We visited a supplier to machine builders who make small packing benches. They want a three-axis palletizing arm with a suction gripper, which their customers will build into their own machines. It lifts cartons off a belt and stacks them, keeping every carton level. The cartons never need turning.

**What it must do**
- Carry 5 kg at 550 mm reach. Empty, each axis should turn at 300 degrees a second; loaded, it may run slower.
- Stack to 250 mm above the bench, and swing at least 140 degrees to either side.
- Come back to a taught place within 1 mm, from either side.
- Grip cartons from 200 x 120 mm upwards by their flat, sealed tops.
- Hold its position when power goes. A stop follows IEC 60204-1, category 1.
- Survive an empty run into the end of travel at full speed.

**What it must fit**
- The bench has four M4 threads, 128 mm from the arm's centre at quarter turns. The foot may cover 320 x 320 mm, and the arm's body may be 600 mm wide.
- One person has to place it, so 25 kg at most.
- The customer's control box stands apart. It gives 24 V, 350 W in all, and speaks RS485.
- Vacuum of 85 kPa comes through a 6 mm tube.
- Their other tools have four M4 clearance holes on 32 x 26 mm, with a 4 mm dowel hole and a dowel slot 32 mm apart on the centre line. The arm has to take those as well.

It works indoors in dry carton dust, two shifts a day. They expect 200 a year. This is a middle-priced product: cost counts, but a machine builder's downtime costs more, so electronics must be easy to exchange.

We have the usual shop for this trade: sheet-metal work, welding, turning, milling and printing. Suppliers do casting, moulding, extrusion, forging, gears, grinding, coating and circuit boards.

The designer's answer:

## What the load asks of each joint

I take 5 kg under the cups, with 2.5 m/s² of acceleration while loaded. I allow about 1.4 kg for the upper arm with its rods, 1.0 kg for the forearm and 0.8 kg for wrist and gripper.

Both links are 260 mm long. With each link level:

- Shoulder: (5 + 0.8 + 1.0) x 9.81 x 0.26 + 1.4 x 9.81 x 0.13 = 19 N m. Acceleration adds 6.8 x 2.5 x 0.26 = 4.4 N m.
- Forearm: 5.8 x 9.81 x 0.26 + 1.0 x 9.81 x 0.13 = 16 N m, and about 4 N m for acceleration.
- Waist: no weight to lift. Some 3.7 kg m² at 3.4 rad/s² asks 13 N m.

## Keeping weight off the arm

| Choice | Taken | Alternative | Why it loses |
|---|---|---|---|
| Forearm drive | On the shoulder line, with crank and push rod | Motor at the elbow | A 3.05 kg drive there adds 7.8 N m, and the forearm's 16 N m would load the shoulder too: 43 N m against 28 |
| Level wrist | Two parallelograms | Fourth motor | Needs another driver, brake and cable for a turn nobody asked for |
| Waist drive | Upright on the turning axis, shaft held in the base | Motor beside it with a belt | A belt adds stretch and a tensioner |
| Drivers | In the turret | In the control box | Six motor and encoder cables and three sensor leads would have to follow the swing |

The upright motor has its price: the shoulder stands 95 mm ahead of the waist axis, so that the raised arm clears it. The shoulder is 195 mm above the bench. The lying gearboxes then clear the shelves over the driver bays by 3 mm.

## One drive, used three times

A NEMA 23 closed-loop stepper is sold as 3 N m, but one of this length runs with about 1.5 and holds 2.1. A 10:1 gearbox would give 1.5 x 10 x 0.94 = 14 N m, less than the shoulder's static load. Two planetary stages, 5:1 and 4:1, give 28 N m running and 40 holding.

At 300 degrees a second the motor turns at 1,000 rpm. With 5 kg I limit the joints to 120 degrees a second, which is 59 W each at rated torque. The spring brake holds 2 x 20 = 40 N m, twice the static load.

Backlash decides the gearbox grade. At 3 arcmin, the outer cups, 781 mm from the waist axis, move 0.68 mm. A gearbox with 8 arcmin would give 1.8 mm.

## Rods, pivots and the turning joint

Crank and forearm tail have 45 mm radii. At the tightest fold the push rod's lever shrinks to 21.8 mm, so 28 N m makes 1.28 kN and the brake's 40 N m makes 1.83 kN. The rod therefore has 6200 bearings (2.36 kN static); a 608 carries about 1.4 kN. With the load 138 mm ahead of the wrist and levers of 20.4 mm or more, the levelling rods see about 5.8 x 12.3 x 138 / 20.4 = 480 N, and 608s suit them.

The arms are boxes of 6 mm side plates, 76 and 58 mm wide, joined by cross ties. Dowels in the ties keep the bores in line. A crossed roller ring, only 15 mm high, takes the waist's tilting load.

Keyed clamp joints hold the gearbox shafts. Dowels in radial slots carry the hubs' torque, while its pilot or its collar alone centres each hub.

## Stopping a runaway arm

Every driven limit has an elastic stop 1 or 2 degrees beyond it. Three sleeved pins serve shoulder and fold, and two bumpers stop the crank, so the levelling rods never act as stops.

At the waist a polyurethane spring takes an estimated 16 J at 4.3 kN. The steel striker's nose is loaded 12 mm from its root: 4,300 x 12 / 152 mm³ = 340 MPa, hence 42CrMo4, which yields at about 750 MPa quenched and tempered.

## Holding the carton

Four cups of 30 mm seal on 28.4 mm circles: 4 x 633 mm² x 0.085 N/mm² = 215 N. Braking and swing at 2.5 m/s² each combine to 3.5 m/s². At a friction of 0.5 the carton needs 5 x (9.81 + 7.1) = 85 N. The factor is 2.5, with loaded speed held under 1 m/s, and still 2.2 if the friction is only 0.35. Swung cartons ask for 2. Cups of 25 mm would seal on 23.4 mm circles and hold 146 N, a factor of only 1.7.

## What 200 a year allows

Moulds and casting patterns would serve few parts and freeze the shapes. Plates with related bores are milled in one set-up; flat sheet is cut by laser.

| Pieces | Material | Process and its demand |
|---|---|---|
| Base | S235, 3 mm | Laser, folded; open corners |
| Ring disc, gripper frame | 304, 3 mm | Laser; the frame's dowel hole reamed, its slot milled |
| Turntable ring, spigot | 6061 | Turned, milled; related seats in one chucking |
| Turret and arm plates, anchor, sensor post, ties, rods, rocker, wrist | 6061 | Milled; rounded inside corners |
| Forearm spacers | 6061 | Turned |
| Crank | 7075 | Milled, broached |
| Drive hubs | C45 | Turned, broached, slit |
| Main pins, rod pins, sleeve, shaft spacer | 303 | Turned; pins ground, spacer broached |
| Push pins, striker, buffer caps | 42CrMo4 | Turned; pins ground, striker's flats milled |
| Trays, shelves, rear lid | 5052 | Laser |
| Side covers | DC01, 1.2 mm | Laser, folded, powder coated |
| Arm covers | PA12 | Powder printing |
| Junction board | FR4 | Etched, soldered |

In steel, turret floor and cheeks would weigh 5.6 kg instead of 1.9 and break the mass limit.

Motors, gearboxes, drivers, sensors, fourteen bearings, stop rubbers, cup holders and cups are bought.

## One conduit, one air tube

A six-pole plug brings power and return, logic supply, brake supply and the RS485 pair. The junction board fuses each driver, and a chopper burns the energy from braking. Separate logic power keeps positions through a stop.

The conduit hangs slack for the waist's swing. The air tube runs inside the upper arm and under the forearm cover, with loops at the joints.

## Building and servicing it

1. Base, ring, roller bearing and spigot.
2. Turret, then the waist drive, whose hub is clamped through a channel under the ring, and the junction board.
3. Both arms, stacked on the bench over their standing pins.
4. Arms between the cheeks, then the two shoulder drives. A spacer sets the arm sideways; the crank is clamped last.
5. Driver bays, remaining covers and gripper.

Each driver bay slides out as a drawer once the side cover is off, its leads unplugged and two screws removed.

## Check against the brief

| Target | Verdict |
|---|---|
| 5 kg at 550 mm | Met by calculation: tool seat reaches 563 mm from the shoulder; 23.5 of 28 N m |
| 300 degrees a second, empty | Ratio allows it; motor torque at 1,000 rpm to be tested |
| Stack to 250 mm | Met: cup lips work from bench level to 300 mm |
| 140 degrees each way | Met by the joint: 162; the slack of conduit and air tube to be tested |
| 1 mm return | To be tested; the waist's backlash alone uses 0.68 mm, and twist and bearing play must be worked out against the other 0.32 mm |
| 200 x 120 mm cartons | Met by calculation as long as all four cups seal: their span of 171 x 101 mm fits, and they hold with a factor of 2.5 |
| Hold without power | Met: 40 against 19 N m |
| Category 1 stop | To be tested with the control box |
| Full-speed end stop | To be tested once the push rod's load is worked out: a bumper takes an estimated 3.5 kN, the rod's bearings only 2.36 kN |
| Foot 320 mm, body 600 mm | Met: 278 and 531 mm |
| 25 kg | Met by estimate: 22.1 kg in the specification, but about 24 kg when all pieces are added up, and less than 0.5 kg more for cables; to be weighed. An aluminium ring disc would save 0.7 kg |
| 24 V, 350 W | About 310 W for three loaded axes, estimated, plus 22 W for brakes; logic and sensors have to fit into the last 18 W, or the axes run slower; to be tested |
| Bench threads, tool pattern, 6 mm tube | Tools and tube met: M4 on 32 x 26 mm, dowels 32 mm apart, 6 mm push-in. Bench missed: the slots sit at 128 mm, but the M4x3 screws end flush under the 3 mm flange and must be longer |
| Cartons level | Met by geometry: equal 260 mm links and 45 mm levers; tilt from play to be tested |
| Carton dust, two shifts | To be tested; the driver bays' vents let dust in and need filters, not in the model yet; bearing and gearbox life has to be worked out |
| Electronics easy to exchange | Met for drivers and chopper: two to a drawer; access to junction board and sensors has to be tried |
| Middle price | Not costed; quotes for 200 a year are needed before release |

Weak spots, all still open:
- The cups share one open line, so all four must seal; a grip that outlasts one leaking cup is missed. It needs a check valve or a throttle in each holder. To choose these I must know how much air the customer's vacuum draws, and work out what the remaining cups can hold.
- In a power cut at speed the brakes close at once, and a full load may slide off. A carton lost this way, or through a leaking cup, can hit someone, so the arm's assembly instructions, still to be written, must demand an interlocked guard on the customer's machine that stops a flying carton.
- The cups' centre covers only 543 to 708 mm from the waist axis at every height from 0 to 300 mm, so the middle of every stacked carton must lie in that band. The buyer has to say whether belt and stacks fit it; if not, the links must change.

The model still has the open line, without valves or throttles.

design.py (build123d, millimetres) builds the pieces and their assembly, and ends with product, the parts list, where each made piece names the folder of its shop programs. Its other words: bodies: what moves as one, the first standing still; joins: how the copies of a body hold; joints: a tree, each at 0 in the pose drawn; after: joints that move first; stops: copies that meet at the end of a range; loops: pins that close a linkage; couples: gears, screws, belts and cables; springs: their two ends; cables: drawn only; order: each copy with the way it comes from, and how far; show: about six seconds of the product at work; stands: false if it is held, hung or bolted down; mounted: what a wall, door or bench holds; in_place: wound, tied or threaded where it sits; carries: the load of its use; yearly: how many are made in a year; spec: the ratings, loads, sizes and flows of such a product; drives: what moves each axis; tools: tool points with their payload; unit: two parts of one bought reducer or screw. Part 1 of 4:

FILE: design.py
"""Benchtop three-axis palletizing arm, 5 kg at 550 mm, with a four-cup suction gripper."""
import math

from build123d import *


def polar(radius, angle, centre=(0, 0)):
    return (centre[0] + radius * math.cos(math.radians(angle)), centre[1] + radius * math.sin(math.radians(angle)))


def circle_of(diameter, count, first=0):
    return [polar(diameter / 2, first + 360 * k / count) for k in range(count)]


def both_sides(points):
    return [(x, side * y) for side in (1, -1) for x, y in points]


# ---------------------------------------------------------------- screws and holes
PITCH = {3: 0.5, 4: 0.7, 5: 0.8, 6: 1.0}
CLEARANCE = {3: 3.4, 4: 4.5, 5: 5.5, 6: 6.6}
COUNTERBORE = {4: (8, 4.5), 5: (9.5, 5.5)}  # across, deep
COUNTERSINK = {4: 9.0, 5: 11.2}  # ISO 10642
THREAD_DEPTH = {3: 8, 4: 10, 5: 13, 6: 16}
RUN_OUT = 3  # pitches of tap drill under a blind thread
CAP_HEAD = {3: (5.5, 2.5), 4: (7, 3), 5: (8.5, 4), 6: (10, 5)}  # ISO 4762: head, key
DOWEL_D, DOWEL_L, DOWEL_DEPTH = 4, 16, 9
DOWEL_TIGHT = 0.02  # the hole that keeps a dowel or stop pin is reamed so much under it
DOWEL_SEAT = DOWEL_D - DOWEL_TIGHT
DOWEL_SLOT = (5, DOWEL_D + 0.02)  # length and width of a dowel's milled slot
REAM_STOCK, REAM_SHORT = 0.2, 0.6  # the drill is so much smaller than a reamer, and goes so much deeper in a blind hole
LEAD_IN = 0.4
PRESS = 0.01  # a bearing ring's interference; it is bedded in retaining compound as well
SLIP = 0.01  # a ground pin under its bore

# ---------------------------------------------------------------- axes and pose
SHOULDER = (95, 195)
LINK = 260  # shoulder to elbow, elbow to wrist, and each rod
LEVER = 45  # crank, tail, anchor, rocker and wrist ear
BASE_YAW, UPPER_ANGLE, FORE_ANGLE = -44, 70.5, -57
CRANK_ANGLE, FRONT_ANGLE = 114, 74
REAR_ANGLE = 125  # of anchor and rocker
WAIST_SWEEP = 162
UPPER_LIMITS, FORE_LIMITS = (-20, 80), (-71, 47)  # above level
FOLD_LIMITS = (23, 142)  # the upper arm's angle less the forearm's
CRANK_LEAD = CRANK_ANGLE - FORE_ANGLE
ELBOW = polar(LINK, UPPER_ANGLE, SHOULDER)
WRIST = polar(LINK, FORE_ANGLE, ELBOW)
TAIL = polar(LEVER, CRANK_LEAD)
REAR_PIN, FRONT_PIN = polar(LEVER, REAR_ANGLE), polar(LEVER, FRONT_ANGLE)
ANCHOR_PIN = polar(LEVER, REAR_ANGLE, SHOULDER)

# ---------------------------------------------------------------- end stops: sleeved pins for shoulder and fold, two bumpers for the forearm
OVERRUN = 2  # degrees from a limit to its stop
UPPER_STOPS, FORE_STOPS, FOLD_STOPS = [(low - OVERRUN, high + OVERRUN) for low, high in (UPPER_LIMITS, FORE_LIMITS, FOLD_LIMITS)]
STOP_PIN, STOP_SLEEVE, STOP_PLAY, STOP_GRIP = (10, 16), (16, 8), 0.5, 0.3
STOP_SEAT, STOP_R = STOP_PIN[0] - DOWEL_TIGHT, STOP_SLEEVE[0] / 2
CHEEK_STOP_AT, CHEEK_STOP_ANGLE, CRANK_STOP_AT = 54, 171, 37
CHEEK_STOP = polar(CHEEK_STOP_AT, CHEEK_STOP_ANGLE, SHOULDER)
LUG_ANGLE, LUG_REACH, LUG_CORNER, LUG_ROOT = CHEEK_STOP_ANGLE - UPPER_STOPS[0], 59, 3, 20
UPPER_HEEL = polar(CHEEK_STOP_AT, CHEEK_STOP_ANGLE - UPPER_STOPS[1])[0] + STOP_R
CRANK_STOP_LEAD = LUG_ANGLE - CRANK_LEAD + FOLD_STOPS[0]  # the stretched arm brings the crank's pin to the same lug
# The forearm is stopped at its crank, against the turret's sensor post, so the levelling rods and the rocker take no part in it.
# Stalled with the payload, the lower bumper takes 1.2 kN and gives 2 mm; run into at speed with the motor still driving, 3.5 kN and 4 mm
BUMPER_D, BUMPER_H, BUMPER_STUD, BUMPER_MID = 12, 10, 8, 24.5
ANVIL_ANGLE, ANVIL_ENDS, HORN_AT = 300, (45, 29), 37  # forearm down: the bumper on the crank's horn meets the post's anvil
TOE_ANGLE, TOE_AT = 270, 56  # forearm up: the crank's toe meets the bumper on the post's back
HORN_LEAD, TOE_LEAD = [angle - stop - CRANK_LEAD for angle, stop in zip((ANVIL_ANGLE, TOE_ANGLE), FORE_STOPS)]

# ---------------------------------------------------------------- drive: NEMA 23 stepper on a 60 mm planetary gearbox
GEARBOX_W, GEARBOX_CORNER, GEARBOX_BEVEL = 60, 5, 12
GEARBOX_FLANGE, NOSE_END, RING_END, ADAPTER_END = 8, 33, 51, 81
GEARBOX_PILOT, GEARBOX_PILOT_L = 50, 3
GEARBOX_HOLES = circle_of(70, 4, 45)
SHAFT_D, SHAFT_L, SHAFT_STEP_D, SHAFT_STEP = 16, 37, 20, 5
OUTPUT_BEARINGS = [(42, -2, 10), (37, 13, 22)]  # 6004 and 6904: outside, from, to
KEY_W, KEY_L, KEY_TOP, KEYWAY_TOP = 5, 25, 10, 10.3  # DIN 6885
FAST_SUN, SLOW_SUN, ANNULUS_D, ANNULUS_PILOT = 12, 16, 48, 54  # pitch circles of two stages, 5:1 and 4:1
SLOW_STAGE, FAST_STAGE = (25.5, 35), (38.5, 47.5)
FAST_RATIO, SLOW_RATIO = 1 + ANNULUS_D / FAST_SUN, 1 + ANNULUS_D / SLOW_SUN
ADAPTER_HOLES, ADAPTER_BORE, ADAPTER_SEAT = circle_of(58, 4, 30), 34, 74
CLAMP_PLUG, PLUG_HOLE, COLLET_SEAT = (-10, 71), 8, 3
MOTOR_W, MOTOR_FLAT, MOTOR_NOTCH, MOTOR_FLANGE = 57, 34, 38, 5
STATOR_END, BRAKE_END, ENCODER_END = 73, 116, 133
END_BELL, MOTOR_FLUTE, FLUTE_AT, CAP_SCREW_PITCH = 10, 1.6, 24.5, 30
MOTOR_PILOT, MOTOR_SHAFT, MOTOR_SHAFT_L, MOTOR_PITCH = 38.1, 8, 21, 47.14  # NEMA 23
MOTOR_HOLES = both_sides([(-MOTOR_PITCH / 2, MOTOR_PITCH / 2), (MOTOR_PITCH / 2, MOTOR_PITCH / 2)])
POWER_OUTLET, ENCODER_OUTLET = (5, -32, 98), (-5, -31.5, BRAKE_END)
TIE_W, TIE_T, GEARBOX_TIE_AT, MOTOR_TIE_AT = 4.8, 1, 23, 90

# ---------------------------------------------------------------- base and turntable
BASE_W, BASE_H, BASE_T, BASE_BEND, BASE_SPAN = 220, 35, 3, 3, 278
BASE_FLAT = BASE_W - 2 * (BASE_BEND + BASE_T)
BASE_WALL, BASE_CORNER = 213, 4
BENCH_AT, BENCH_PITCH, BENCH_SLOT = 128, 78, (14, CLEARANCE[4])
BASE_OPENING, BASE_HOLES = 60, circle_of(184, 6, 30)
DISC_D, DISC_T = 240, 3
RING_D, RING_FOOT = 200, 3
RING_BOTTOM, RING_TOP = BASE_H + DISC_T, 72
RING_RECESS, RING_LEDGE = 133, 62
RING_RELIEF, RING_FLOOR = 94, 49
SLEW_BORE, SLEW_D, SLEW_H, SLEW_TRACK, SLEW_SEAT = 55, 120, 15, 85, 50  # crossed roller ring RU85
SLEW_TOP = SLEW_SEAT + SLEW_H
SLEW_INNER_HOLES, SLEW_OUTER_HOLES = circle_of(65, 8, 22.5), circle_of(105, 8, 22.5)
# The waist's stop: a polyurethane spring between two caps lies in a pocket of the ring, and the turret's striker meets either cap at 163 degrees.
# The stretched arm at 300 degrees a second brings 12.4 J, 16 J with the motor still driving: 9 mm of stroke, a third of the spring, and 4.3 kN
BUFFER_BORE, BUFFER_D, BUFFER_FITTED, BUFFER_AT, BUFFER_Z = 8.5, 20, 27.5, 76, 61
CAP_D, CAP_T, CAP_RIM, CAP_STUB = 23, 3, 1, 6
POCKET_W, POCKET_L, POCKET_R, POCKET_FLOOR = CAP_D + 1, BUFFER_FITTED + 2 * CAP_T, 3.5, BUFFER_Z - CAP_D / 2
STRIKER_AT, STRIKER_TIP, STRIKER_D, STRIKER_FLATS, STRIKER_PLAY = 78, 57.5, 12, 8, 1
STRIKER_FOOT, STRIKER_FOOT_T, STRIKER_SUNK, STRIKER_CIRCLE = 32, 5, 5.2, circle_of(22, 4, 45)
STRIKER_HOLES = [(x - STRIKER_AT, y) for x, y in STRIKER_CIRCLE]
STRIKER_WAY = [2 * STRIKER_AT + side * (STRIKER_FLATS + 2 * STRIKER_PLAY) for side in (-1, 1)]  # inner and outer wall of its groove in the ring
HOME_RADIUS, HOME_ANGLE, HOME_MARK, HOME_SWEEP = 94.5, 0, (8, 4), 172  # a groove under the sensor for the whole left half of the sweep
HOME_AT = polar(HOME_RADIUS, HOME_ANGLE)
HUB_PILOT, HUB_PILOT_L, HUB_FLANGE, HUB_FLANGE_T, HUB_L = 25, 7, 53, 7, 18
HUB_CIRCLE, HUB_DOWEL_ANGLE, HUB_DOWEL_L, WAIST_TURN, SHOULDER_TURN = 44, 135, 12, 75, 45
RING_SLOT_DEPTH = 6
HUB_HOLES, RING_HUB_HOLES, PLATE_HUB_HOLES = [circle_of(HUB_CIRCLE, 4, turn) for turn in (0, WAIST_TURN, SHOULDER_TURN)]
HUB_DOWELS, RING_DOWELS, PLATE_DOWELS = [circle_of(HUB_CIRCLE, 2, turn) for turn in (HUB_DOWEL_ANGLE, WAIST_TURN - HUB_DOWEL_ANGLE, SHOULDER_TURN + HUB_DOWEL_ANGLE)]
COLLAR_D, JAW_L, SLIT_W = 34, 9, 1.6
CLAMP_AT, CLAMP_SEAT, CLAMP_LEVEL = -12, -6, 5.5
CHANNEL_W, CHANNEL_H = 8, 9.5  # under the ring, from its rim to the waist's clamp screw
CHANNEL_ENDS = [polar(run, WAIST_TURN + 90, polar(CLAMP_AT, WAIST_TURN)) for run in (DISC_D / 2, -CLAMP_SEAT)]
FLOOR_BOTTOM, FLOOR_TOP, FLOOR_BORE, FLOOR_D, FLOOR_W = 74, 84, 90, 196, 106
SPIGOT_D, SPIGOT_FACE, SPIGOT_RECESS, SPIGOT_PILOT_L = 130, 78, 83, 5
SPIGOT_UNDER, SPIGOT_SEAT, SPIGOT_RIM = SLEW_TOP + 1, 76, 79
SPIGOT_HOLES, SPIGOT_DOWEL = circle_of(112, 6, 30), (-56, 0)
PILOT_PLAY = 0.04

# ---------------------------------------------------------------- turret
TURRET_FRONT, TURRET_SIDE, TURRET_BEVEL, TURRET_CORNER = 130, 118, 28, 3
TURRET_WAIST = -27.5
TURRET_REAR, TURRET_TAPER = -100, 40
REAR_SIDE = TURRET_SIDE - (TURRET_WAIST - TURRET_REAR) * math.tan(math.radians(TURRET_TAPER))
TURRET_PLAN = [(TURRET_FRONT, TURRET_SIDE - TURRET_BEVEL), (TURRET_FRONT - TURRET_BEVEL, TURRET_SIDE), (TURRET_WAIST, TURRET_SIDE), (TURRET_REAR, REAR_SIDE)]
CHEEK_IN, CHEEK_T, CHEEK_TOP, DECK = 40, 10, 225, 159
CHEEK_OUT, CHEEK_MID = CHEEK_IN + CHEEK_T, CHEEK_IN + CHEEK_T / 2
CHEEK_SCREWS, CHEEK_DOWELS, CHEEK_DOWEL_OUT = (-85, -45, 50, 115), (-65, 85), 8
# Only the left cheek has dowels: they are pressed into its foot, and stand in a slot and a hole of the floor.
# The right one slides on a guide pin, by a notch in its foot, until it lies on the front and rear plates
GUIDE_D, GUIDE_AT, GUIDE_PLAY, GUIDE_NOTCH = 6, 100, 0.02, 7
GUIDE_SEAT, FLOOR_GUIDE = GUIDE_D - DOWEL_TIGHT, (GUIDE_AT, -CHEEK_MID)
CHEEK_WINDOWS = [((-57, 128), 58, 32), ((103, 125), 28, 30)]  # cable ways
CORNER_R = 5
WALL_T, FRONT_BOTTOM = 6, 122  # the well is open under the front plate
FRONT_SCREWS, REAR_SCREWS = (128, 153), (94, 124, 152)
WALL_HOLES = [*[(TURRET_FRONT - WALL_T / 2, z) for z in FRONT_SCREWS], *[(TURRET_REAR + WALL_T / 2, z) for z in REAR_SCREWS]]
SOCKET_Z, SOCKET_D, SOCKET_FLANGE, SOCKET_T, SOCKET_PITCH, SOCKET_L = 137, 24, 34, 3, 26, 15
SOCKET_HOLE = SOCKET_D + 0.5
SOCKET_HOLES = both_sides([(-SOCKET_PITCH / 2, SOCKET_PITCH / 2), (SOCKET_PITCH / 2, SOCKET_PITCH / 2)])
PLUG_L = 58
CONDUIT_D, CONDUIT_TIE, CONDUIT_WAY = 24, (-258, -46, 76), (-1, -3, -4)
COVER_T, COVER_BEND, COVER_EDGE, COVER_TOP = 1.2, 1.5, 41, 160
COVER_SCREWS, HOOD_SCREW, COVER_HOLE = (103, 145), -5, 4
COVER_BREAK = 0.3  # the cut edges are brushed off so far
HOOD_REAR, HOOD_FRONT, SKIRT_FRONT, SKIRT_BOTTOM, SKIRT_ROUND = -25, 50, 63, 56, 6
HOOD_BACK, HOOD_NOTCH = (166, 194), (104, 186)
SHELF_T, SHELF_GAP = 3, 1
TRAY_T, TRAY_SCREWS = 5, [(-10, 81), (34, 81)]
TRAY_TOP = FLOOR_TOP + TRAY_T
SHELF_WINDOW = ((23, 83), 86, 56)
PILLARS = [(124, 88), (100, 112), (-88, 58)]  # screwed from below, at the bay's two front corners and at its rear, the last
PILLAR_STUD, PILLAR_THREAD = 5, 7
VENT_W, VENT_L, VENT_PITCH, VENTS_AT, MIDDLE_VENT, EDGE_VENT = 6, 30, 10, (104, 77), (68, 81), ((38, 117), 80, 12)
LID_FRONT, LID_SCREWS = -33, (-88, -42)
LEVER_T, LEVER_IN = 8, 12  # anchor, rocker and wrist ears: thickness, inner face from the middle
LEVER_MID, LEVER_OUT = LEVER_IN + LEVER_T / 2, LEVER_IN + LEVER_T
ANCHOR_OUTLINE = [(46, FLOOR_TOP), (116, FLOOR_TOP), (104, 170), (71, 173), (79, 231), (60, 236), (46, 190)]
ANCHOR_LUG, ANCHOR_SCREWS, ANCHOR_DOWEL = 11, (58, 106), 82
SENSOR_GAP, BARREL_D, BARREL_L = 1, 8, 35
SHOULDER_SENSOR = (46, 216)  # in the left cheek; the upper plate's heel covers it above 76 degrees
SENSOR_SIZE, SENSOR_HOLES, SENSOR_LEAD = (12, 27, 7), (5, 13), 3
CRANK_SENSOR = 295  # its face looks at the crank's collar from this angle, and into the step while the forearm is above 13 degrees
SENSOR_FOOT = COLLAR_D / 2 + SENSOR_GAP + SENSOR_SIZE[1]
POST_SCREW_AT, POST_SCREWS = 22, (129, 151)
POST_IN, POST_T, POST_FEET, POST_WINDOW, POST_CORNER = 18, 12, (77, 116), ((102, 117), 14), 3.5
POST_FRONT, POST_BACK = TURRET_FRONT - WALL_T, SHOULDER[0] + BUMPER_H
ANVIL_FOOT, ANVIL_TOP = [polar(radius, ANVIL_ANGLE, SHOULDER) for radius in ANVIL_ENDS]
POST_OUTLINE = [(70, FLOOR_TOP), (POST_FRONT, FLOOR_TOP), (POST_FRONT, ANVIL_FOOT[1]), ANVIL_FOOT, ANVIL_TOP, (POST_BACK, ANVIL_TOP[1]), (POST_BACK, 130), (90, 126), (70, 104)]
POST_HOLES = [polar(SENSOR_FOOT - y, CRANK_SENSOR, SHOULDER) for y in SENSOR_HOLES]
KEY_HOLE, KEY_HOLE_D = (CLAMP_PLUG[0], SPIGOT_SEAT + CLAMP_PLUG[1]), 13  # through the cheek to the waist motor's collet
STRAP_W, STRAP_SPAN, STRAP_HOLE, CHEEK_STRAP = 2.5, 8, 3.4, (8, 172)  # the air tube's ties
CHEEK_STRAP_HOLES = [(CHEEK_STRAP[0] + way * (STRAP_SPAN + TIE_T) / 2, CHEEK_STRAP[1]) for way in (-1, 1)]

# ---------------------------------------------------------------- drivers, brake chopper and junction board
DRIVER_SIZE, DRIVER_EARS, DRIVER_EAR_T, DRIVER_PITCH = (82, 25, 56), 96, 2, 89
DRIVERS = [(38, -98), (38, 98), (38, -64)]  # waist, shoulder, crank
CHOPPER_AT, CHOPPER_H, CHOPPER_PLUG = (38, 64), 22, 16
DRIVER_HOLES = [(x + way * DRIVER_PITCH / 2, y) for x, y in (*DRIVERS, CHOPPER_AT) for way in (-1, 1)]
DRIVER_PLUG_H, MOTOR_PLUG, ENCODER_PLUG, END_PLUG = 10, -31, -10, (8, 40)
BOARD_AT, BOARD_SIZE, BOARD_T, BOARD_LIFT = (-61, 0), (58, 74), 1.6, 8
BOARD_HOLES = both_sides([(-25, 33), (25, 33)])
BOARD_HOLE_D, BOARD_CORNER = 3.2, 2
# Header and screw plug are flush at their back, so far from the pins; the plug is the thicker, and stands out over the header's latch side
LARGE_HEADER = {"pitch": 5.08, "ends": 2, "back": 3.8, "thick": 8.6, "high": 12, "plug": 15, "mated": 22}  # MSTBVA 2,5 HC with MSTB 2,5 HC
SMALL_HEADER = {"pitch": 3.81, "ends": 1.4, "back": 3, "thick": 7.25, "high": 9.2, "plug": 11.1, "mated": 18.5}  # MCV 1,5 with MC 1,5
POLES, HEADER_KINDS, HEADER_TURNS = 6, [LARGE_HEADER, *4 * [SMALL_HEADER]], [*4 * [-90], 0]
HEADERS = [(4, -12), *[(x, -16) for x in (-25, 21, -11)], (-10.5, 29.5)]  # supply, waist, shoulder, crank, chopper: 2.8 at least between two plugs
FLOOR_BOARD_HOLES = [(BOARD_AT[0] + x, y) for x, y in BOARD_HOLES]
TRAY_THREADS = [(x, -y) for x, y in DRIVER_HOLES if y < 0]
FLOOR_SCREW_HOLES = both_sides([(x, CHEEK_MID) for x in CHEEK_SCREWS])
FLOOR_ANCHOR_HOLES = [(x, LEVER_MID) for x in ANCHOR_SCREWS]
FLOOR_POST_HOLES = [(x, -POST_IN - POST_T / 2) for x in POST_FEET]
FLOOR_CHEEK_SLOT, FLOOR_CHEEK_HOLE = [(x, CHEEK_MID) for x in CHEEK_DOWELS]
FLOOR_ANCHOR_DOWEL = (ANCHOR_DOWEL, LEVER_MID)

# ---------------------------------------------------------------- arms
PLATE_T = 6
UPPER_IN, FORE_IN = 32, 23
UPPER_OUT, FORE_OUT = UPPER_IN + PLATE_T, FORE_IN + PLATE_T
UPPER_FRONT, UPPER_BACK, UPPER_ROUND, ROUND_OFFSET = -9, 61, 37, 8
UPPER_CORNER, UPPER_SLOPE = 240, 25
UPPER_WINDOWS = [(89, 26.5), (192, 26.5)]
FORE_UNDER, FORE_TOP, FORE_ROUND, WRIST_ROUND, TAIL_ROUND, WRIST_BLEND = -8, 64, 38, 22, 13, 25
FORE_CORNERS, FORE_SLOPE = (22, 248), 25
FORE_WINDOWS = [(83, 28.5), (187, 28.5)]
WINDOW = (84, 34)
ARM_MIDDLE, TIE_AT, TIE_PITCH, TIE_L, TIE_WINDOW, TIE_RIM = 127, 52, 26, 62, 40, 12
TIE_MIDDLES = [ARM_MIDDLE - TIE_AT, ARM_MIDDLE + TIE_AT]
TIE_SCREWS = [u + way * TIE_PITCH for u in TIE_MIDDLES for way in (-1, 1)]
TIE_DOWEL, TIE_DOWEL_AT, TIE_DOWEL_DEPTHS = (3, 10), 13, (8, 4)  # depths in the tie and in the side plate
TIE_DOWEL_SEAT, TIE_DOWEL_OUT = TIE_DOWEL[0] - DOWEL_TIGHT, TIE_DOWEL_DEPTHS[1] - 0.5
UPPER_DOWELS, FORE_DOWELS = [[(u + TIE_DOWEL_AT, edge - PLATE_T / 2) for u in TIE_MIDDLES] for edge in (UPPER_BACK, FORE_TOP)]
TUBE_LANE = UPPER_IN - TIE_RIM + STRAP_SPAN / 2  # the air tube runs under the upper ties' left rims
TIE_STRAP_HOLE = (-TIE_DOWEL_AT, TUBE_LANE + (STRAP_SPAN + TIE_T) / 2)
WEB_AT, WEB_L, WEB_PITCH, WEB_WINDOW, WEB_WINDOW_PITCH, WINDOW_R = 137, 128, 58, (44, 47), 57, 4
WEB_HOLES = [(WEB_AT + k * WEB_PITCH, UPPER_FRONT + PLATE_T / 2) for k in (-1, 0, 1)]
SPACER_D, SPACER_AT, SPACER_PITCH = 8, 125.5, 67
SPACER_HOLES = [(SPACER_AT + k * SPACER_PITCH, FORE_UNDER + SPACER_D / 2) for k in (-1, 0, 1)]
UPPER_HOLES = [*WEB_HOLES, *[(u, UPPER_BACK - PLATE_T / 2) for u in TIE_SCREWS + TIE_MIDDLES]]
FORE_HOLES = [*SPACER_HOLES, *[(u, FORE_TOP - PLATE_T / 2) for u in TIE_SCREWS + TIE_MIDDLES]]
SHELL_L, SHELL_T, SHELL_SKIRT, SHELL_NOTCH = 180, 1.5, 8.5, 6.6
SHELL_RIDGE = [(0, 180, 1.0, 1.5), (7, 150, 0.7, 8), (14, 118, 0.34, 7), (17.5, 96, 0.12, 3)]  # height, length, share of the width, corner
TUBE_D, TUBE_HOLE, TUBE_AT, TUBE_RISE = 6, 8.5, (75, 8), 50

# ---------------------------------------------------------------- pivots
PIVOT_BEARING, PIVOT_FLANGE = (10, 26, 8), (28, 2)  # F6000
ROD_BEARING = (8, 22, 7)  # 608
PUSH_BEARING = (10, 30, 9)  # 6200: 2.36 kN static, against 1.28 kN in the push rod at rated torque and 1.83 kN on the brake
CRANK_BEARING, CRANK_LIP = (25, 37, 7), 34  # 6805
BEARING_IN = FORE_IN - PIVOT_FLANGE[1]
MAIN_CLIP, ROD_CLIP = (8, 16, 1), (6, 12, 0.7)  # DIN 6799: groove, outside, thickness
CLIP_PLAY, CLIP_ROOM, PIN_END = 0.05, 0.15, 3
SHIM_T = 1  # and the wave washers as fitted, which take up the tolerance of elbow and wrist
SLEEVE_D, SLEEVE_BORE, SLEEVE_PLAY = 14, 10.1, 0.2
LONG_SLEEVE = BEARING_IN + LEVER_IN - SLEEVE_PLAY
HUB_END = UPPER_IN + HUB_PILOT_L  # of the shoulder's hub and of the crank
SHAFT_SPACER, SHAFT_SPACER_L = (16.5, 24), CHEEK_OUT - SHAFT_STEP - HUB_END
ROD_T, ROD_W, ROD_EYE, ROD_LIP, ROD_BLEND = 8, 14, 30, 19, 15
STUD_D, STUD_L, STUD_TIGHT, STUD_COLLAR, STUD_COLLAR_L, STUD_END = 8, 8, 0.03, 11, 2, 2
STUD_CLIP = STUD_COLLAR_L + ROD_BEARING[2]
PUSH_T, PUSH_W, PUSH_OFFSET, PUSH_EYE, PUSH_LIP = 10, 12, 2, 36, 26  # its bar stands back to clear collar and elbow bearing
PUSH_SHIM_T, PUSH_PRESS = 2, 0.02  # the lips lie toward crank and tail, so that the rod is shut in between these and its bearings
PUSH_IN = FORE_IN - PUSH_SHIM_T - PUSH_BEARING[2]
PUSH_HEAD, PUSH_TIGHT, PUSH_SOCKET = (14, 2), 0.02, (5, 4)
PUSH_PITCH, PUSH_NUT, PUSH_NUT_FACE, PUSH_NUT_SLOT = 0.75, (18, 4), 13.5, (2, 3)  # bearing lock nut KM0
PUSH_NUT_AT = PLATE_T + PUSH_SHIM_T + PUSH_BEARING[2]
PUSH_PIN_L = PUSH_NUT_AT + PUSH_NUT[1] + 0.5
CRANK_LAYERS = (FORE_IN - HUB_END, -PLATE_T - 1, -PLATE_T, 0, 11)  # sleeve, shoulder, arm, collar
CRANK_LOBE, CRANK_SHOULDER, CRANK_BLEND, CRANK_STEP, CRANK_STEP_R = 10, 28.5, 7, (6, 12), 3.5
CRANK_PIN, CRANK_STOP = (-LEVER, 0), polar(CRANK_STOP_AT, 180 - CRANK_STOP_LEAD)
HORN, HORN_TOP = [(0, 0), (14, 0), (29, BUMPER_H), (44, BUMPER_H), (44, 20), (0, 15)], 4  # its back clears the push rod
TOE, TIP_R = [(36, 0), (63, 0), (63, -7), (40, -20)], 1
CRANK_BEARING_IN = FORE_IN - CRANK_LAYERS[1]
CRANK_SEAT = CRANK_BEARING_IN + CRANK_BEARING[2] - UPPER_IN
ROCKER_ROUND = 11
ROCKER_SCREW = (REAR_ANGLE + FRONT_ANGLE) / 2 + 180

# ---------------------------------------------------------------- wrist and gripper
EAR_ROUND, EAR_DROP, EAR_SCREW = 14, 23, 8.5
FOOT_T, FOOT_W, FOOT_FRONT, FOOT_HEEL = 8, 44, 86, 5
TOOL_HOLES = both_sides([(37, 13), (69, 13)])
TOOL_DOWELS, TOOL_DOWEL_L = [(x, 0) for x, _ in TOOL_HOLES[:2]], 10
FRAME_DOWEL_HOLE, FRAME_DOWEL_SLOT = TOOL_DOWELS
EAR_HOLES = both_sides([(-EAR_SCREW, LEVER_MID), (EAR_SCREW, LEVER_MID)])
EAR_DOWELS = both_sides([(0, LEVER_MID)])
FRAME_T, FRAME_AT, FRAME_SIZE, FRAME_WINDOW, FRAME_CORNER, FRAME_BLEND, TAB_REAR = 3, 138, (96, 174), (56, 96), 8, 12, 31
CUPS = both_sides([(FRAME_AT - 35, 70), (FRAME_AT + 35, 70)])
HOLDER_D, HOLDER_TOP, HOLDER_HEX, HOLDER_HEX_T, HOLDER_SLOT = 12, 10, 17, 4, (16, 12.4)  # M12x1
STEM_D, STEM_SEAT, STEM_HEX, STEM_HEX_T, STEM_TOP, STROKE = 6, -23, 12, 8, 25.5, 8
SPRING_D, SPRING_WIRE, SPRING_TURNS = 8.6, 0.8, 6
SPRING_L = -STEM_SEAT - FRAME_T - HOLDER_HEX_T
CUP_TOP, CUP_H, CUP_BORE, NIPPLE_D = STEM_SEAT - STEM_HEX_T, 28, 7.7, 8
CUP_NECK, BARB_D, BARB_L = 8, 11.5, 2.5
MANIFOLD_AT, MANIFOLD_TILT, MANIFOLD_SWING = (433, 0, 325), 19, -45
MANIFOLD_L, MANIFOLD_D, BRANCH_L, BRANCH_PITCH, PORT_DEPTH = 60, 12.5, 19, 14, 12


# ================================================================ features
def facing(point, way):
    """A place whose z axis points out of the work."""
    return Location(Plane(origin=point, z_dir=way))


def on(points, z):
    return [(x, y, z) for x, y in points]


def under(points, z):
    return [facing((x, y, z), (0, 0, -1)) for x, y in points]


def tapped(size):
    Hole(size / 2, THREAD_DEPTH[size])
    Hole((size - PITCH[size]) / 2, THREAD_DEPTH[size] + RUN_OUT * PITCH[size])


def dowelled(diameter=DOWEL_D, depth=DOWEL_DEPTH):
    """A blind reamed hole with the drill's point."""
    Hole(diameter / 2, depth)
    with Locations((0, 0, -depth)):
        Cone(0, diameter / 2, 0.3 * diameter, align=DOWN, mode=Mode.SUBTRACT)


def dowel_slots(points, angle=0):
    """Slots along the line of two dowels: their flanks locate and carry, and the dowels' distance is left free."""
    with BuildSketch() as slots:
        with Locations(*points):
            SlotOverall(*DOWEL_SLOT, rotation=angle)
    return slots.sketch


def reamed(diameter, depth):
    """A blind reamed hole in a face; its drill goes a little deeper."""
    Hole(diameter / 2, depth)
    Hole(round(diameter - REAM_STOCK, 1) / 2, depth + REAM_SHORT)


def counterbored(size):
    across, deep = COUNTERBORE[size]
    CounterBoreHole(CLEARANCE[size] / 2, across / 2, deep)


def countersunk(size):
    CounterSinkHole(CLEARANCE[size] / 2, COUNTERSINK[size] / 2, counter_sink_angle=90)


def seat(diameter, depth=None):
    """A fitting bore with its lead-in."""
    CounterSinkHole(diameter / 2, diameter / 2 + LEAD_IN, depth, counter_sink_angle=90)


def half_section(points):
    with BuildSketch(Plane.XZ) as section:
        Polygon(*points, align=None)
    return section.sketch


def sharp_corners(sketch):
    """The corners of an outline at which its edges don't run on."""
    rim, corners = sketch.faces()[0].outer_wire(), []
    for vertex in rim.vertices():
        ways = [e.tangent_at(t) for e in rim.edges() for t in (0, 1) if (e.position_at(t) - Vector(vertex)).length < 1e-4]
        if abs(ways[0].dot(ways[1])) < 0.999:
            corners.append(vertex)
    return ShapeList(corners)


def arc_slot(radius, first, last, width):
    with BuildLine() as middle:
        CenterArc((0, 0), radius, first, last - first)
    with BuildSketch() as slot:
        SlotArc(middle.edge(), width)
    return slot.sketch


def stop_slot(radius, first, last):
    """The way of a stop's sleeve, which meets its ends at these angles."""
    short = math.degrees(STOP_PLAY / radius)
    return arc_slot(radius, first + short, last - short, 2 * (STOP_R + STOP_PLAY))


def belted(*circles):
    """Circles, as (centre, radius) taken anticlockwise, and all that a belt round them would enclose."""
    corners = []
    for (a, radius), (b, following) in zip(circles, circles[1:] + circles[:1]):
        angle = math.degrees(math.atan2(b[1] - a[1], b[0] - a[0]) - math.acos((radius - following) / math.dist(a, b)))
        corners += [polar(radius, angle, a), polar(following, angle, b)]
        with Locations(a):
            Circle(radius)
    Polygon(*corners, align=None)


def folded(points, plane, thickness, radius):
    """The section of a sheet whose inner face runs through the points, turning left."""
    corners = [Vector(point) for point in points]
    with BuildSketch(plane) as section:
        with BuildLine():
            start = corners[0]
            for before, corner, after in zip(corners, corners[1:], corners[2:]):
                way = (corner - before).normalized()
                angle = way.get_angle(after - corner)
                flat = Line(start, corner - way * radius * math.tan(math.radians(angle / 2)))
                start = JernArc(flat @ 1, way, radius, angle) @ 1
            Line(start, corners[-1])
            offset(amount=thickness, side=Side.RIGHT)
        make_face()
    return section.sketch


def cut_edges(sheet, thickness):
    """The outline of a folded sheet, on both of its faces."""
    def crosses(edge):
        return abs(edge.length - thickness) < 0.001

    return sheet.faces().filter_by(lambda face: any(map(crosses, face.edges()))).edges().filter_by(lambda edge: not crosses(edge))


def keyway():
    Box(KEYWAY_TOP, KEY_W, 4 * SHAFT_L, align=(Align.MIN, Align.CENTER, Align.CENTER), mode=Mode.SUBTRACT)


def split_clamp(end):
    """Keyed bore for the gearbox shaft, and two jaws at the collar's end. A cross slit frees them from the flange or arm, so that the M4 screw can close them."""
    level = end - CLAMP_LEVEL
    Hole(SHAFT_D / 2)
    keyway()
    for width, height, middle in ((SLIT_W, JAW_L, JAW_L / 2), (2 * COLLAR_D, SLIT_W, JAW_L + SLIT_W / 2)):
        with Locations((0, 0, end - middle)):
            Box(COLLAR_D, width, height, align=(Align.MAX, Align.CENTER, Align.CENTER), mode=Mode.SUBTRACT)
    with Locations(facing((CLAMP_AT, 0, level), (0, -1, 0))):
        Hole(4 / 2)
        Cylinder(CLEARANCE[4] / 2, COLLAR_D, align=UP, mode=Mode.SUBTRACT)
    with Locations(facing((CLAMP_AT, CLAMP_SEAT, level), (0, -1, 0))):
        Cylinder(COUNTERBORE[4][0] / 2, COLLAR_D, align=UP, mode=Mode.SUBTRACT)
    with Locations((CLAMP_AT, CLAMP_SEAT, level)):
        Box(COLLAR_D, COLLAR_D, COUNTERBORE[4][0], align=(Align.MAX, Align.MAX, Align.CENTER), mode=Mode.SUBTRACT)


UP, DOWN = (Align.CENTER, Align.CENTER, Align.MIN), (Align.CENTER, Align.CENTER, Align.MAX)


# ================================================================ base and turntable
def make_base():
    """Folded pan with four slotted flanges."""
    wall, lift = BASE_W / 2 - BASE_T / 2, BASE_BEND + BASE_T
    with BuildPart() as side:
        with BuildSketch(Plane.XZ):
            with BuildLine():
                FilletPolyline((BASE_FLAT / 2 - BASE_T, BASE_H - BASE_T / 2), (wall, BASE_H - BASE_T / 2), (wall, BASE_T / 2), (BASE_SPAN / 2, BASE_T / 2), radius=BASE_BEND + BASE_T / 2)
            trace(line_width=BASE_T)
        extrude(amount=BASE_FLAT / 2, both=True)
        with Locations((wall, 0, BASE_H / 2)):
            Box(BASE_T, BASE_WALL, BASE_H - 2 * lift - 2 * BASE_T)
        with BuildSketch() as flange:
            with Locations((BASE_SPAN / 2, 0)):
                Rectangle((BASE_SPAN - BASE_W) / 2 - lift, BASE_W, align=(Align.MAX, Align.CENTER))
            fillet(flange.vertices().group_by(Axis.X)[-1], BASE_CORNER)
        extrude(amount=BASE_T)
        with BuildSketch():
            with Locations(*[(BENCH_AT, k * BENCH_PITCH) for k in (-1, 0, 1)]):
                SlotOverall(*BENCH_SLOT)
        extrude(amount=BASE_T, mode=Mode.SUBTRACT)
    with BuildPart() as base:
        with Locations((0, 0, BASE_H)):
            Box(BASE_FLAT, BASE_FLAT, BASE_T, align=DOWN)
        with PolarLocations(0, 4):
            add(side.part)
        Hole(BASE_OPENING / 2)
        with Locations(*BASE_HOLES):
            Hole(CLEARANCE[6] / 2)
    return base.part


def make_ring_disc():
    with BuildPart() as disc:
        with BuildSketch():
            Circle(DISC_D / 2)
            Circle(BASE_OPENING / 2, mode=Mode.SUBTRACT)
            with Locations(*BASE_HOLES):
                Circle(CLEARANCE[6] / 2, mode=Mode.SUBTRACT)
        extrude(amount=DISC_T)
    return disc.part


RING_OUTSIDE = [(RING_D / 2 - LEAD_IN, RING_TOP), (RING_D / 2, RING_TOP - LEAD_IN), (RING_D / 2, RING_BOTTOM + 1 + RING_FOOT),
                (RING_D / 2 + RING_FOOT, RING_BOTTOM + 1), (RING_D / 2 + RING_FOOT, RING_BOTTOM)]
RING_INSIDE = [(RING_RECESS / 2, RING_TOP), (RING_RECESS / 2, RING_LEDGE), (SLEW_D / 2 + 1, RING_LEDGE), (SLEW_D / 2, RING_LEDGE - 1), (SLEW_D / 2, SLEW_SEAT),
               (RING_RELIEF / 2, SLEW_SEAT), (RING_RELIEF / 2, RING_FLOOR), (COLLAR_D / 2 + LEAD_IN, RING_FLOOR), (COLLAR_D / 2, RING_FLOOR - LEAD_IN), (COLLAR_D / 2, RING_BOTTOM)]


def home_groove():
    return arc_slot(HOME_RADIUS, HOME_ANGLE, HOME_ANGLE + HOME_SWEEP, HOME_MARK[0])


def buffer_pocket():
    with BuildSketch() as pocket:
        with Locations((BUFFER_AT, 0)):
            RectangleRounded(POCKET_W, POCKET_L, POCKET_R)
    return pocket.sketch


def ring_slots():
    """Radial, for the hub's dowels; the bore alone centres the hub"""
    return dowel_slots(RING_DOWELS, WAIST_TURN - HUB_DOWEL_ANGLE)


def make_turntable_ring():
    """Houses the roller ring and the waist's buffer, and holds the waist gearbox's shaft still."""
    with BuildPart() as ring:
        revolve(half_section(RING_OUTSIDE + RING_INSIDE[::-1]), Axis.Z)
        with Locations(*SLEW_OUTER_HOLES):
            Hole(5 / 2)
        with BuildSketch(Plane.XY.offset(RING_TOP)):
            Circle(STRIKER_WAY[1] / 2)
            Circle(STRIKER_WAY[0] / 2, mode=Mode.SUBTRACT)
        extrude(amount=STRIKER_TIP - STRIKER_PLAY - RING_TOP, mode=Mode.SUBTRACT)
        with BuildSketch(Plane.XY.offset(RING_TOP)):
            add(buffer_pocket())
        extrude(amount=POCKET_FLOOR - RING_TOP, mode=Mode.SUBTRACT)
        with BuildSketch(Plane.XY.offset(RING_TOP)):
            add(home_groove())
        extrude(amount=-HOME_MARK[1], mode=Mode.SUBTRACT)
        with BuildSketch(Plane.XY.offset(RING_BOTTOM)):
            SlotCenterPoint((Vector(CHANNEL_ENDS[0]) + Vector(CHANNEL_ENDS[1])) / 2, CHANNEL_ENDS[0], CHANNEL_W)
        extrude(amount=CHANNEL_H, mode=Mode.SUBTRACT)
        with Locations(*under(BASE_HOLES, RING_BOTTOM)):
            tapped(6)
        with Locations(*RING_HUB_HOLES):
            Hole(CLEARANCE[5] / 2)
        with BuildSketch(Plane.XY.offset(RING_FLOOR)):
            add(ring_slots())
        extrude(amount=-RING_SLOT_DEPTH, mode=Mode.SUBTRACT)
    return ring.part


def pilot(diameter, end, root):
    """Outline of a centring pilot, from its chamfered end to its shoulder."""
    radius, way = (diameter - PILOT_PLAY) / 2, math.copysign(LEAD_IN, root - end)
    return [(radius - LEAD_IN, end), (radius, end + way), (radius, root)]


CAP_STUB_R = (BUFFER_BORE + STOP_GRIP) / 2
CAP_INSIDE = [(CAP_STUB_R - LEAD_IN, -CAP_STUB), (CAP_STUB_R, LEAD_IN - CAP_STUB), (CAP_STUB_R, 0), (CAP_D / 2, 0)]
CAP_OUTSIDE = [(POCKET_W / 2 - POCKET_R, CAP_T), (CAP_D / 2, CAP_RIM)]


def make_buffer_cap():
    """Its stub is tight in the buffer; its cone clears the pocket's corners, and leads it in"""
    with BuildPart() as cap:
        revolve(half_section([(0, -CAP_STUB), *CAP_INSIDE, *CAP_OUTSIDE[::-1], (0, CAP_T)]), Axis.Z)
    return cap.part


STRIKER_L = FLOOR_BOTTOM + STRIKER_SUNK - STRIKER_TIP
STRIKER_ROOT = FLOOR_BOTTOM + STRIKER_SUNK - RING_TOP - STRIKER_PLAY
STRIKER_NOSE = [(STRIKER_D / 2 - LEAD_IN, STRIKER_L), (STRIKER_D / 2, STRIKER_L - LEAD_IN), (STRIKER_D / 2, STRIKER_ROOT),
                (STRIKER_D / 2 + STRIKER_ROOT - STRIKER_FOOT_T, STRIKER_FOOT_T)]
STRIKER_RIM = pilot(STRIKER_FOOT, 0, STRIKER_FOOT_T)


def striker_flats():
    with BuildSketch(Plane.XY.offset(STRIKER_L)) as flats:
        with GridLocations(STRIKER_FLATS + STRIKER_D, 0, 2, 1):
            Rectangle(STRIKER_D, STRIKER_FOOT)
    return flats.sketch


def make_striker():
    """Its foot is let into the turret floor's underside and takes four screws; its nose runs in the ring's groove"""
    with BuildPart() as striker:
        revolve(half_section([(0, 0), *STRIKER_RIM, *STRIKER_NOSE[::-1], (0, STRIKER_L)]), Axis.Z)
        extrude(striker_flats(), STRIKER_ROOT - STRIKER_L, mode=Mode.SUBTRACT)
        with Locations(*STRIKER_CIRCLE):
            Hole(5 / 2)
    return striker.part


SPIGOT_LOWER = [*pilot(SLEW_BORE, SLEW_TOP - SPIGOT_PILOT_L, SLEW_TOP), (SPIGOT_FACE / 2, SLEW_TOP), (SPIGOT_FACE / 2, SPIGOT_UNDER), (SPIGOT_D / 2, SPIGOT_UNDER)]
SPIGOT_UPPER = [*pilot(FLOOR_BORE, SPIGOT_RIM, FLOOR_BOTTOM), (SPIGOT_D / 2, FLOOR_BOTTOM)]
SPIGOT_INSIDE = [(SPIGOT_RECESS / 2, SPIGOT_RIM), (SPIGOT_RECESS / 2, SPIGOT_SEAT), (GEARBOX_PILOT / 2 + LEAD_IN, SPIGOT_SEAT), (GEARBOX_PILOT / 2, SPIGOT_SEAT - LEAD_IN),
                 (GEARBOX_PILOT / 2, SLEW_TOP - SPIGOT_PILOT_L)]


def make_spigot():
    """Joins the inner race, the turret floor and the waist gearbox."""
    with BuildPart() as spigot:
        revolve(half_section(SPIGOT_LOWER + SPIGOT_UPPER[::-1] + SPIGOT_INSIDE), Axis.Z)
        with Locations(*on(SLEW_INNER_HOLES, SPIGOT_SEAT)):
            counterbored(5)
        with Locations(*GEARBOX_HOLES, *SPIGOT_HOLES):
            Hole(5 / 2)
        with Locations(SPIGOT_DOWEL):
            Hole(DOWEL_D / 2)
    return spigot.part


HUB_PILOT_SIDE = [*pilot(HUB_PILOT, -HUB_PILOT_L, 0), (HUB_FLANGE / 2, 0)]
HUB_COLLAR_SIDE = [*pilot(COLLAR_D, HUB_L, HUB_FLANGE_T), (HUB_FLANGE / 2, HUB_FLANGE_T)]


def make_drive_hub():
    """Keyed clamp hub; its pilot centres it in the upper arm, its collar in the turntable ring, and two dowels carry the torque"""
    with BuildPart() as hub:
        revolve(half_section([(0, -HUB_PILOT_L), *HUB_PILOT_SIDE, *HUB_COLLAR_SIDE[::-1], (0, HUB_L)]), Axis.Z)
        with Locations((0, 0, HUB_L), *under([(0, 0)], -HUB_PILOT_L)):
            seat(SHAFT_D)
        split_clamp(HUB_L)
        with Locations(*HUB_HOLES):
            Hole(5 / 2)
        with Locations(*HUB_DOWELS):
            Hole(DOWEL_SEAT / 2)
    return hub.part


def make_shaft_spacer():
    """Between the left gearbox's shaft step and the hub: it alone sets the arm between the cheeks, and the crank finds its own place on its shaft"""
    with BuildPart() as spacer:
        Cylinder(SHAFT_SPACER[1] / 2, SHAFT_SPACER_L, align=UP)
        Hole(SHAFT_SPACER[0] / 2)
        keyway()
    return spacer.part


# ================================================================ turret
def make_turret_floor():
    with BuildPart() as floor:
        with BuildSketch(Plane.XY.offset(FLOOR_BOTTOM)) as plan:
            Circle(FLOOR_D / 2)
            with Locations(((TURRET_FRONT + TURRET_REAR) / 2, 0)):
                Rectangle(TURRET_FRONT - TURRET_REAR, FLOOR_W)
            fillet(plan.vertices().filter_by(lambda v: TURRET_REAR + 1 < v.X < TURRET_FRONT - 1), CORNER_R + 1)
        extrude(amount=FLOOR_TOP - FLOOR_BOTTOM)
        with Locations(*under([(0, 0)], FLOOR_BOTTOM)):
            seat(FLOOR_BORE)
        with Locations(*under(FLOOR_SCREW_HOLES + FLOOR_POST_HOLES, FLOOR_BOTTOM)):
            counterbored(5)
        with Locations(*under(FLOOR_ANCHOR_HOLES, FLOOR_BOTTOM)):
            counterbored(4)
        with Locations(*on(SPIGOT_HOLES, FLOOR_TOP)):
            counterbored(5)
        with Locations(FLOOR_ANCHOR_DOWEL, SPIGOT_DOWEL):
            Hole(DOWEL_SEAT / 2)
        with Locations(FLOOR_CHEEK_HOLE):
            Hole(DOWEL_D / 2)
        with BuildSketch(Plane.XY.offset(FLOOR_BOTTOM)):
            add(dowel_slots([FLOOR_CHEEK_SLOT]))
        extrude(amount=FLOOR_TOP - FLOOR_BOTTOM, mode=Mode.SUBTRACT)
        with Locations(*FLOOR_BOARD_HOLES):
            Hole(3 / 2)
        with Locations(*both_sides(TRAY_SCREWS)):
            Hole(4 / 2)
        with Locations(FLOOR_GUIDE):
            Hole(GUIDE_SEAT / 2)
        with Locations(*under([(-STRIKER_AT, 0)], FLOOR_BOTTOM)):
            Hole(STRIKER_FOOT / 2, STRIKER_SUNK)
            Cone(STRIKER_FOOT / 2, STRIKER_FOOT / 2 + LEAD_IN, LEAD_IN, align=DOWN, mode=Mode.SUBTRACT)
        with Locations(*on(STRIKER_HOLES, FLOOR_TOP)):
            countersunk(5)
        with Locations(HOME_AT):
            Hole(BARREL_D / 2)
    return floor.part


CHEEK_GEARBOX_HOLES = [(SHOULDER[0] + x, SHOULDER[1] + y) for x, y in GEARBOX_HOLES]
CHEEK_COVER_HOLES = [*[((TURRET_FRONT, z), (1, 0)) for z in COVER_SCREWS], *[((TURRET_REAR, z), (-1, 0)) for z in COVER_SCREWS],
                     ((HOOD_SCREW, CHEEK_TOP), (0, 1)), *[((x, DECK), (0, 1)) for x in LID_SCREWS]]


def in_edge(holes, thickness):
    """Places in the middle of a plate's edge, from (point, outward way) pairs."""
    return [facing((*point, thickness / 2), (*way, 0)) for point, way in holes]


def along_bottom(places, level):
    return [((x, level), (0, -1)) for x in places]


def cheek_outline():
    with BuildSketch() as outline:
        Polygon((TURRET_REAR, FLOOR_TOP), (TURRET_FRONT, FLOOR_TOP), (TURRET_FRONT, CHEEK_TOP), (HOOD_REAR, CHEEK_TOP), (HOOD_REAR, DECK), (TURRET_REAR, DECK), align=None)
        fillet(outline.vertices().sort_by_distance((HOOD_REAR, DECK))[0], CORNER_R + 1)
    return outline.sketch

def guide_notch():
    with BuildSketch() as notch:
        SlotCenterPoint((GUIDE_AT, FLOOR_TOP), (GUIDE_AT, FLOOR_TOP + GUIDE_NOTCH), GUIDE_D + GUIDE_PLAY)
    return notch.sketch


def make_cheek():
    """Side frame of the turret, faced on both sides; the gearbox is centred by its 50 mm pilot."""
    with BuildPart() as cheek:
        with BuildSketch():
            add(cheek_outline())
            add(guide_notch(), mode=Mode.SUBTRACT)
            for centre, length, height in CHEEK_WINDOWS:
                with Locations(centre):
                    RectangleRounded(length, height, CORNER_R + 1, mode=Mode.SUBTRACT)
        extrude(amount=CHEEK_T)
        with Locations((*SHOULDER, CHEEK_T), *under([SHOULDER], 0)):
            seat(GEARBOX_PILOT)
        with Locations(*CHEEK_GEARBOX_HOLES):
            Hole(5 / 2)
        with Locations(SHOULDER_SENSOR):
            Hole(BARREL_D / 2)
        with Locations(CHEEK_STOP):
            Hole(STOP_SEAT / 2)
        with Locations(*CHEEK_STRAP_HOLES):
            Hole(STRAP_HOLE / 2)
        with Locations(KEY_HOLE):
            Hole(KEY_HOLE_D / 2)
        with Locations(*WALL_HOLES):
            Hole(CLEARANCE[3] / 2)
        with Locations(*in_edge(along_bottom(CHEEK_SCREWS, FLOOR_TOP), CHEEK_T)):
            tapped(5)
        with Locations(*in_edge(along_bottom(CHEEK_DOWELS, FLOOR_TOP), CHEEK_T)):
            dowelled(DOWEL_SEAT)
        with Locations(*in_edge(CHEEK_COVER_HOLES, CHEEK_T)):
            tapped(3)
    return cheek.part


FRONT_EDGE_HOLES, REAR_EDGE_HOLES = [[((side * CHEEK_IN, z), (side, 0)) for side in (-1, 1) for z in screws] for screws in (FRONT_SCREWS, REAR_SCREWS)]
FRONT_PLATE_HOLES = [(-POST_SCREW_AT, z) for z in POST_SCREWS]
REAR_PLATE_HOLES = [(x, SOCKET_Z + y) for x, y in SOCKET_HOLES]


def turret_wall(bottom, edge_holes):
    """Its milled length sets the cheeks apart."""
    with Locations((0, (bottom + DECK) / 2)):
        Box(2 * CHEEK_IN, DECK - bottom, WALL_T, align=UP)
    with Locations(*in_edge(edge_holes, WALL_T)):
        tapped(3)


def make_front_plate():
    with BuildPart() as plate:
        turret_wall(FRONT_BOTTOM, FRONT_EDGE_HOLES)
        with Locations(*on(FRONT_PLATE_HOLES, WALL_T)):
            countersunk(4)
    return plate.part


def make_rear_plate():
    """Carries the socket of the arm's cable"""
    with BuildPart() as plate:
        turret_wall(FLOOR_TOP, REAR_EDGE_HOLES)
        with Locations((0, SOCKET_Z)):
            Hole(SOCKET_HOLE / 2)
        with Locations(*REAR_PLATE_HOLES):
            Hole(3 / 2)
    return plate.part


def make_anchor():
    """Fixed end of the lower levelling rod"""
    with BuildPart() as anchor:
        with BuildSketch() as outline:
            Polygon(*ANCHOR_OUTLINE, align=None)
            with Locations(ANCHOR_PIN):
                Circle(ANCHOR_LUG)
            fillet(sharp_corners(outline).filter_by(lambda v: v.Y > FLOOR_TOP + 1), CORNER_R + 1)
        extrude(amount=LEVER_T)
        with Locations((*ANCHOR_PIN, LEVER_T)):
            seat(STUD_D)
        with Locations(*in_edge(along_bottom(ANCHOR_SCREWS, FLOOR_TOP), LEVER_T)):
            tapped(4)
        with Locations(*in_edge(along_bottom([ANCHOR_DOWEL], FLOOR_TOP), LEVER_T)):
            dowelled()
    return anchor.part


POST_EDGE_HOLES = [((POST_FRONT, z, POST_SCREW_AT - POST_IN), (1, 0, 0)) for z in POST_SCREWS]
POST_BUMPER = ((POST_BACK, SHOULDER[1] - TOE_AT, BUMPER_MID - POST_IN), (-1, 0, 0))


def make_sensor_post():
    """Carries the crank's sensor and takes both of the forearm's stops; it is screwed to the floor and to the front plate, and the sensors' leads pass through it."""
    with BuildPart() as post:
        with BuildSketch() as outline:
            Polygon(*POST_OUTLINE, align=None)
            fillet(outline.vertices().filter_by(lambda v: FLOOR_TOP + 1 < v.Y < ANVIL_TOP[1] - 1 and v.X < POST_FRONT - 1), POST_CORNER)
            fillet(outline.vertices().group_by(Axis.Y)[-1], TIP_R)
        extrude(amount=POST_T)
        with Locations((*POST_WINDOW[0], POST_T), *under([POST_WINDOW[0]], 0)):
            seat(POST_WINDOW[1])
        with Locations(*POST_HOLES):
            Hole(3 / 2)
        with Locations(*[facing(*hole) for hole in (*POST_EDGE_HOLES, POST_BUMPER)]):
            tapped(4)
        with Locations(*in_edge(along_bottom(POST_FEET, FLOOR_TOP), POST_T)):
            tapped(5)
    return post.part


def bay_outline():
    with BuildSketch() as outline:
        Polygon((TURRET_FRONT, CHEEK_OUT), *TURRET_PLAN, (TURRET_REAR, CHEEK_OUT), align=None)
        offset(amount=-SHELF_GAP)
        fillet(outline.vertices(), TURRET_CORNER / 2)
    return outline.sketch


def make_tray():
    """Bottom of a side bay; air comes in by its slots, rises along the heat sinks and leaves by the shelf's window.
    It slides out with drivers and shelf once its two screws, under that window, are out"""
    with BuildPart() as tray:
        with BuildSketch():
            add(bay_outline())
            with Locations(VENTS_AT):
                with GridLocations(VENT_PITCH, 0, 3, 1):
                    SlotOverall(VENT_L, VENT_W, rotation=90, mode=Mode.SUBTRACT)
            with Locations(MIDDLE_VENT):
                SlotOverall(VENT_L, VENT_W, mode=Mode.SUBTRACT)
            with Locations(EDGE_VENT[0]):
                RectangleRounded(*EDGE_VENT[1:], VENT_W / 2, mode=Mode.SUBTRACT)
        extrude(amount=TRAY_T)
        with Locations(*TRAY_SCREWS):
            Hole(CLEARANCE[4] / 2)
        with Locations(*PILLARS):
            Hole(CLEARANCE[3] / 2)
        with Locations(*TRAY_THREADS):
            Hole(3 / 2)
    return tray.part


def make_shelf():
    """Closes a side bay; the drivers' motor and encoder plugs are reached through its window."""
    with BuildPart() as shelf:
        with BuildSketch():
            add(bay_outline())
            with Locations(SHELF_WINDOW[0]):
                RectangleRounded(*SHELF_WINDOW[1:], CORNER_R, mode=Mode.SUBTRACT)
            with Locations(*PILLARS):
                Circle(CLEARANCE[3] / 2, mode=Mode.SUBTRACT)
        extrude(amount=SHELF_T)
    return shelf.part


LID_HOLES = both_sides([(x, CHEEK_MID) for x in LID_SCREWS])


def make_rear_lid():
    """Closes the junction board's bay"""
    with BuildPart() as lid:
        with BuildSketch():
            with Locations(((TURRET_REAR + SHELF_GAP + LID_FRONT) / 2, 0)):
                RectangleRounded(LID_FRONT - TURRET_REAR - SHELF_GAP, 2 * CHEEK_OUT, TURRET_CORNER / 2)
            with Locations(*LID_HOLES):
                Circle(CLEARANCE[3] / 2, mode=Mode.SUBTRACT)
        extrude(amount=SHELF_T)
    return lid.part


COVER_PLAN = [(TURRET_FRONT, COVER_EDGE), *TURRET_PLAN, (TURRET_REAR, COVER_EDGE)]
HOOD_SECTION = [(TURRET_SIDE, COVER_TOP), (TURRET_SIDE, CHEEK_TOP - TURRET_BEVEL), (TURRET_SIDE - TURRET_BEVEL, CHEEK_TOP), (COVER_EDGE, CHEEK_TOP)]
BACK_ROOT = TURRET_SIDE - 2 * COVER_BEND
HOOD_BACK_OUTLINE = [(BACK_ROOT, HOOD_BACK[0]), (BACK_ROOT, HOOD_BACK[1] + 5), (BACK_ROOT - 26, CHEEK_TOP), (CHEEK_OUT + 1, CHEEK_TOP),
                     (CHEEK_OUT + 1, HOOD_NOTCH[1]), HOOD_NOTCH, (HOOD_NOTCH[0], HOOD_BACK[0])]


def make_left_cover():
    """White shell of a side bay: a band round the bay, a skirt below it and a hood above."""
    with BuildPart() as cover:
        extrude(folded(COVER_PLAN, Plane.XY.offset(FLOOR_TOP), COVER_T, COVER_BEND), COVER_TOP - FLOOR_TOP, dir=(0, 0, 1))
        extrude(folded(HOOD_SECTION, Plane.YZ.offset(HOOD_REAR), COVER_T, COVER_BEND), HOOD_FRONT - HOOD_REAR, dir=(1, 0, 0))
        with BuildSketch(Plane.XZ.offset(-TURRET_SIDE)) as skirt:
            with Locations((HOOD_REAR, SKIRT_BOTTOM)):
                Rectangle(SKIRT_FRONT - HOOD_REAR, FLOOR_TOP - SKIRT_BOTTOM, align=Align.MIN)
            with Locations((SKIRT_FRONT, FLOOR_TOP)):
                Rectangle(4 * TURRET_CORNER, TURRET_CORNER, align=(Align.CENTER, Align.MIN))
            fillet(skirt.vertices().sort_by_distance((SKIRT_FRONT, FLOOR_TOP))[0], TURRET_CORNER)
            fillet(skirt.vertices().group_by(Axis.Y)[0], SKIRT_ROUND)
        extrude(amount=-COVER_T)
        bend = [(HOOD_REAR, TURRET_SIDE), (TURRET_WAIST, TURRET_SIDE), (TURRET_WAIST, BACK_ROOT)]
        extrude(folded(bend, Plane.XY.offset(HOOD_BACK[0]), COVER_T, COVER_BEND), HOOD_BACK[1] - HOOD_BACK[0], dir=(0, 0, 1))
        with BuildSketch(Plane.YZ.offset(TURRET_WAIST)):
            Polygon(*HOOD_BACK_OUTLINE, align=None)
        extrude(amount=-COVER_T)
        chamfer(cut_edges(cover.part, COVER_T), COVER_BREAK)
        with Locations(*[facing((x, CHEEK_MID, z), (way[0], 0, way[1])) for (x, z), way in CHEEK_COVER_HOLES[:5]]):
            Hole(COVER_HOLE / 2, 2 * COVER_T)
    return cover.part


def make_right_cover():
    left = make_left_cover()
    with BuildPart() as cover:
        add(left)
        mirror(about=Plane.XZ, mode=Mode.REPLACE)
    return cover.part
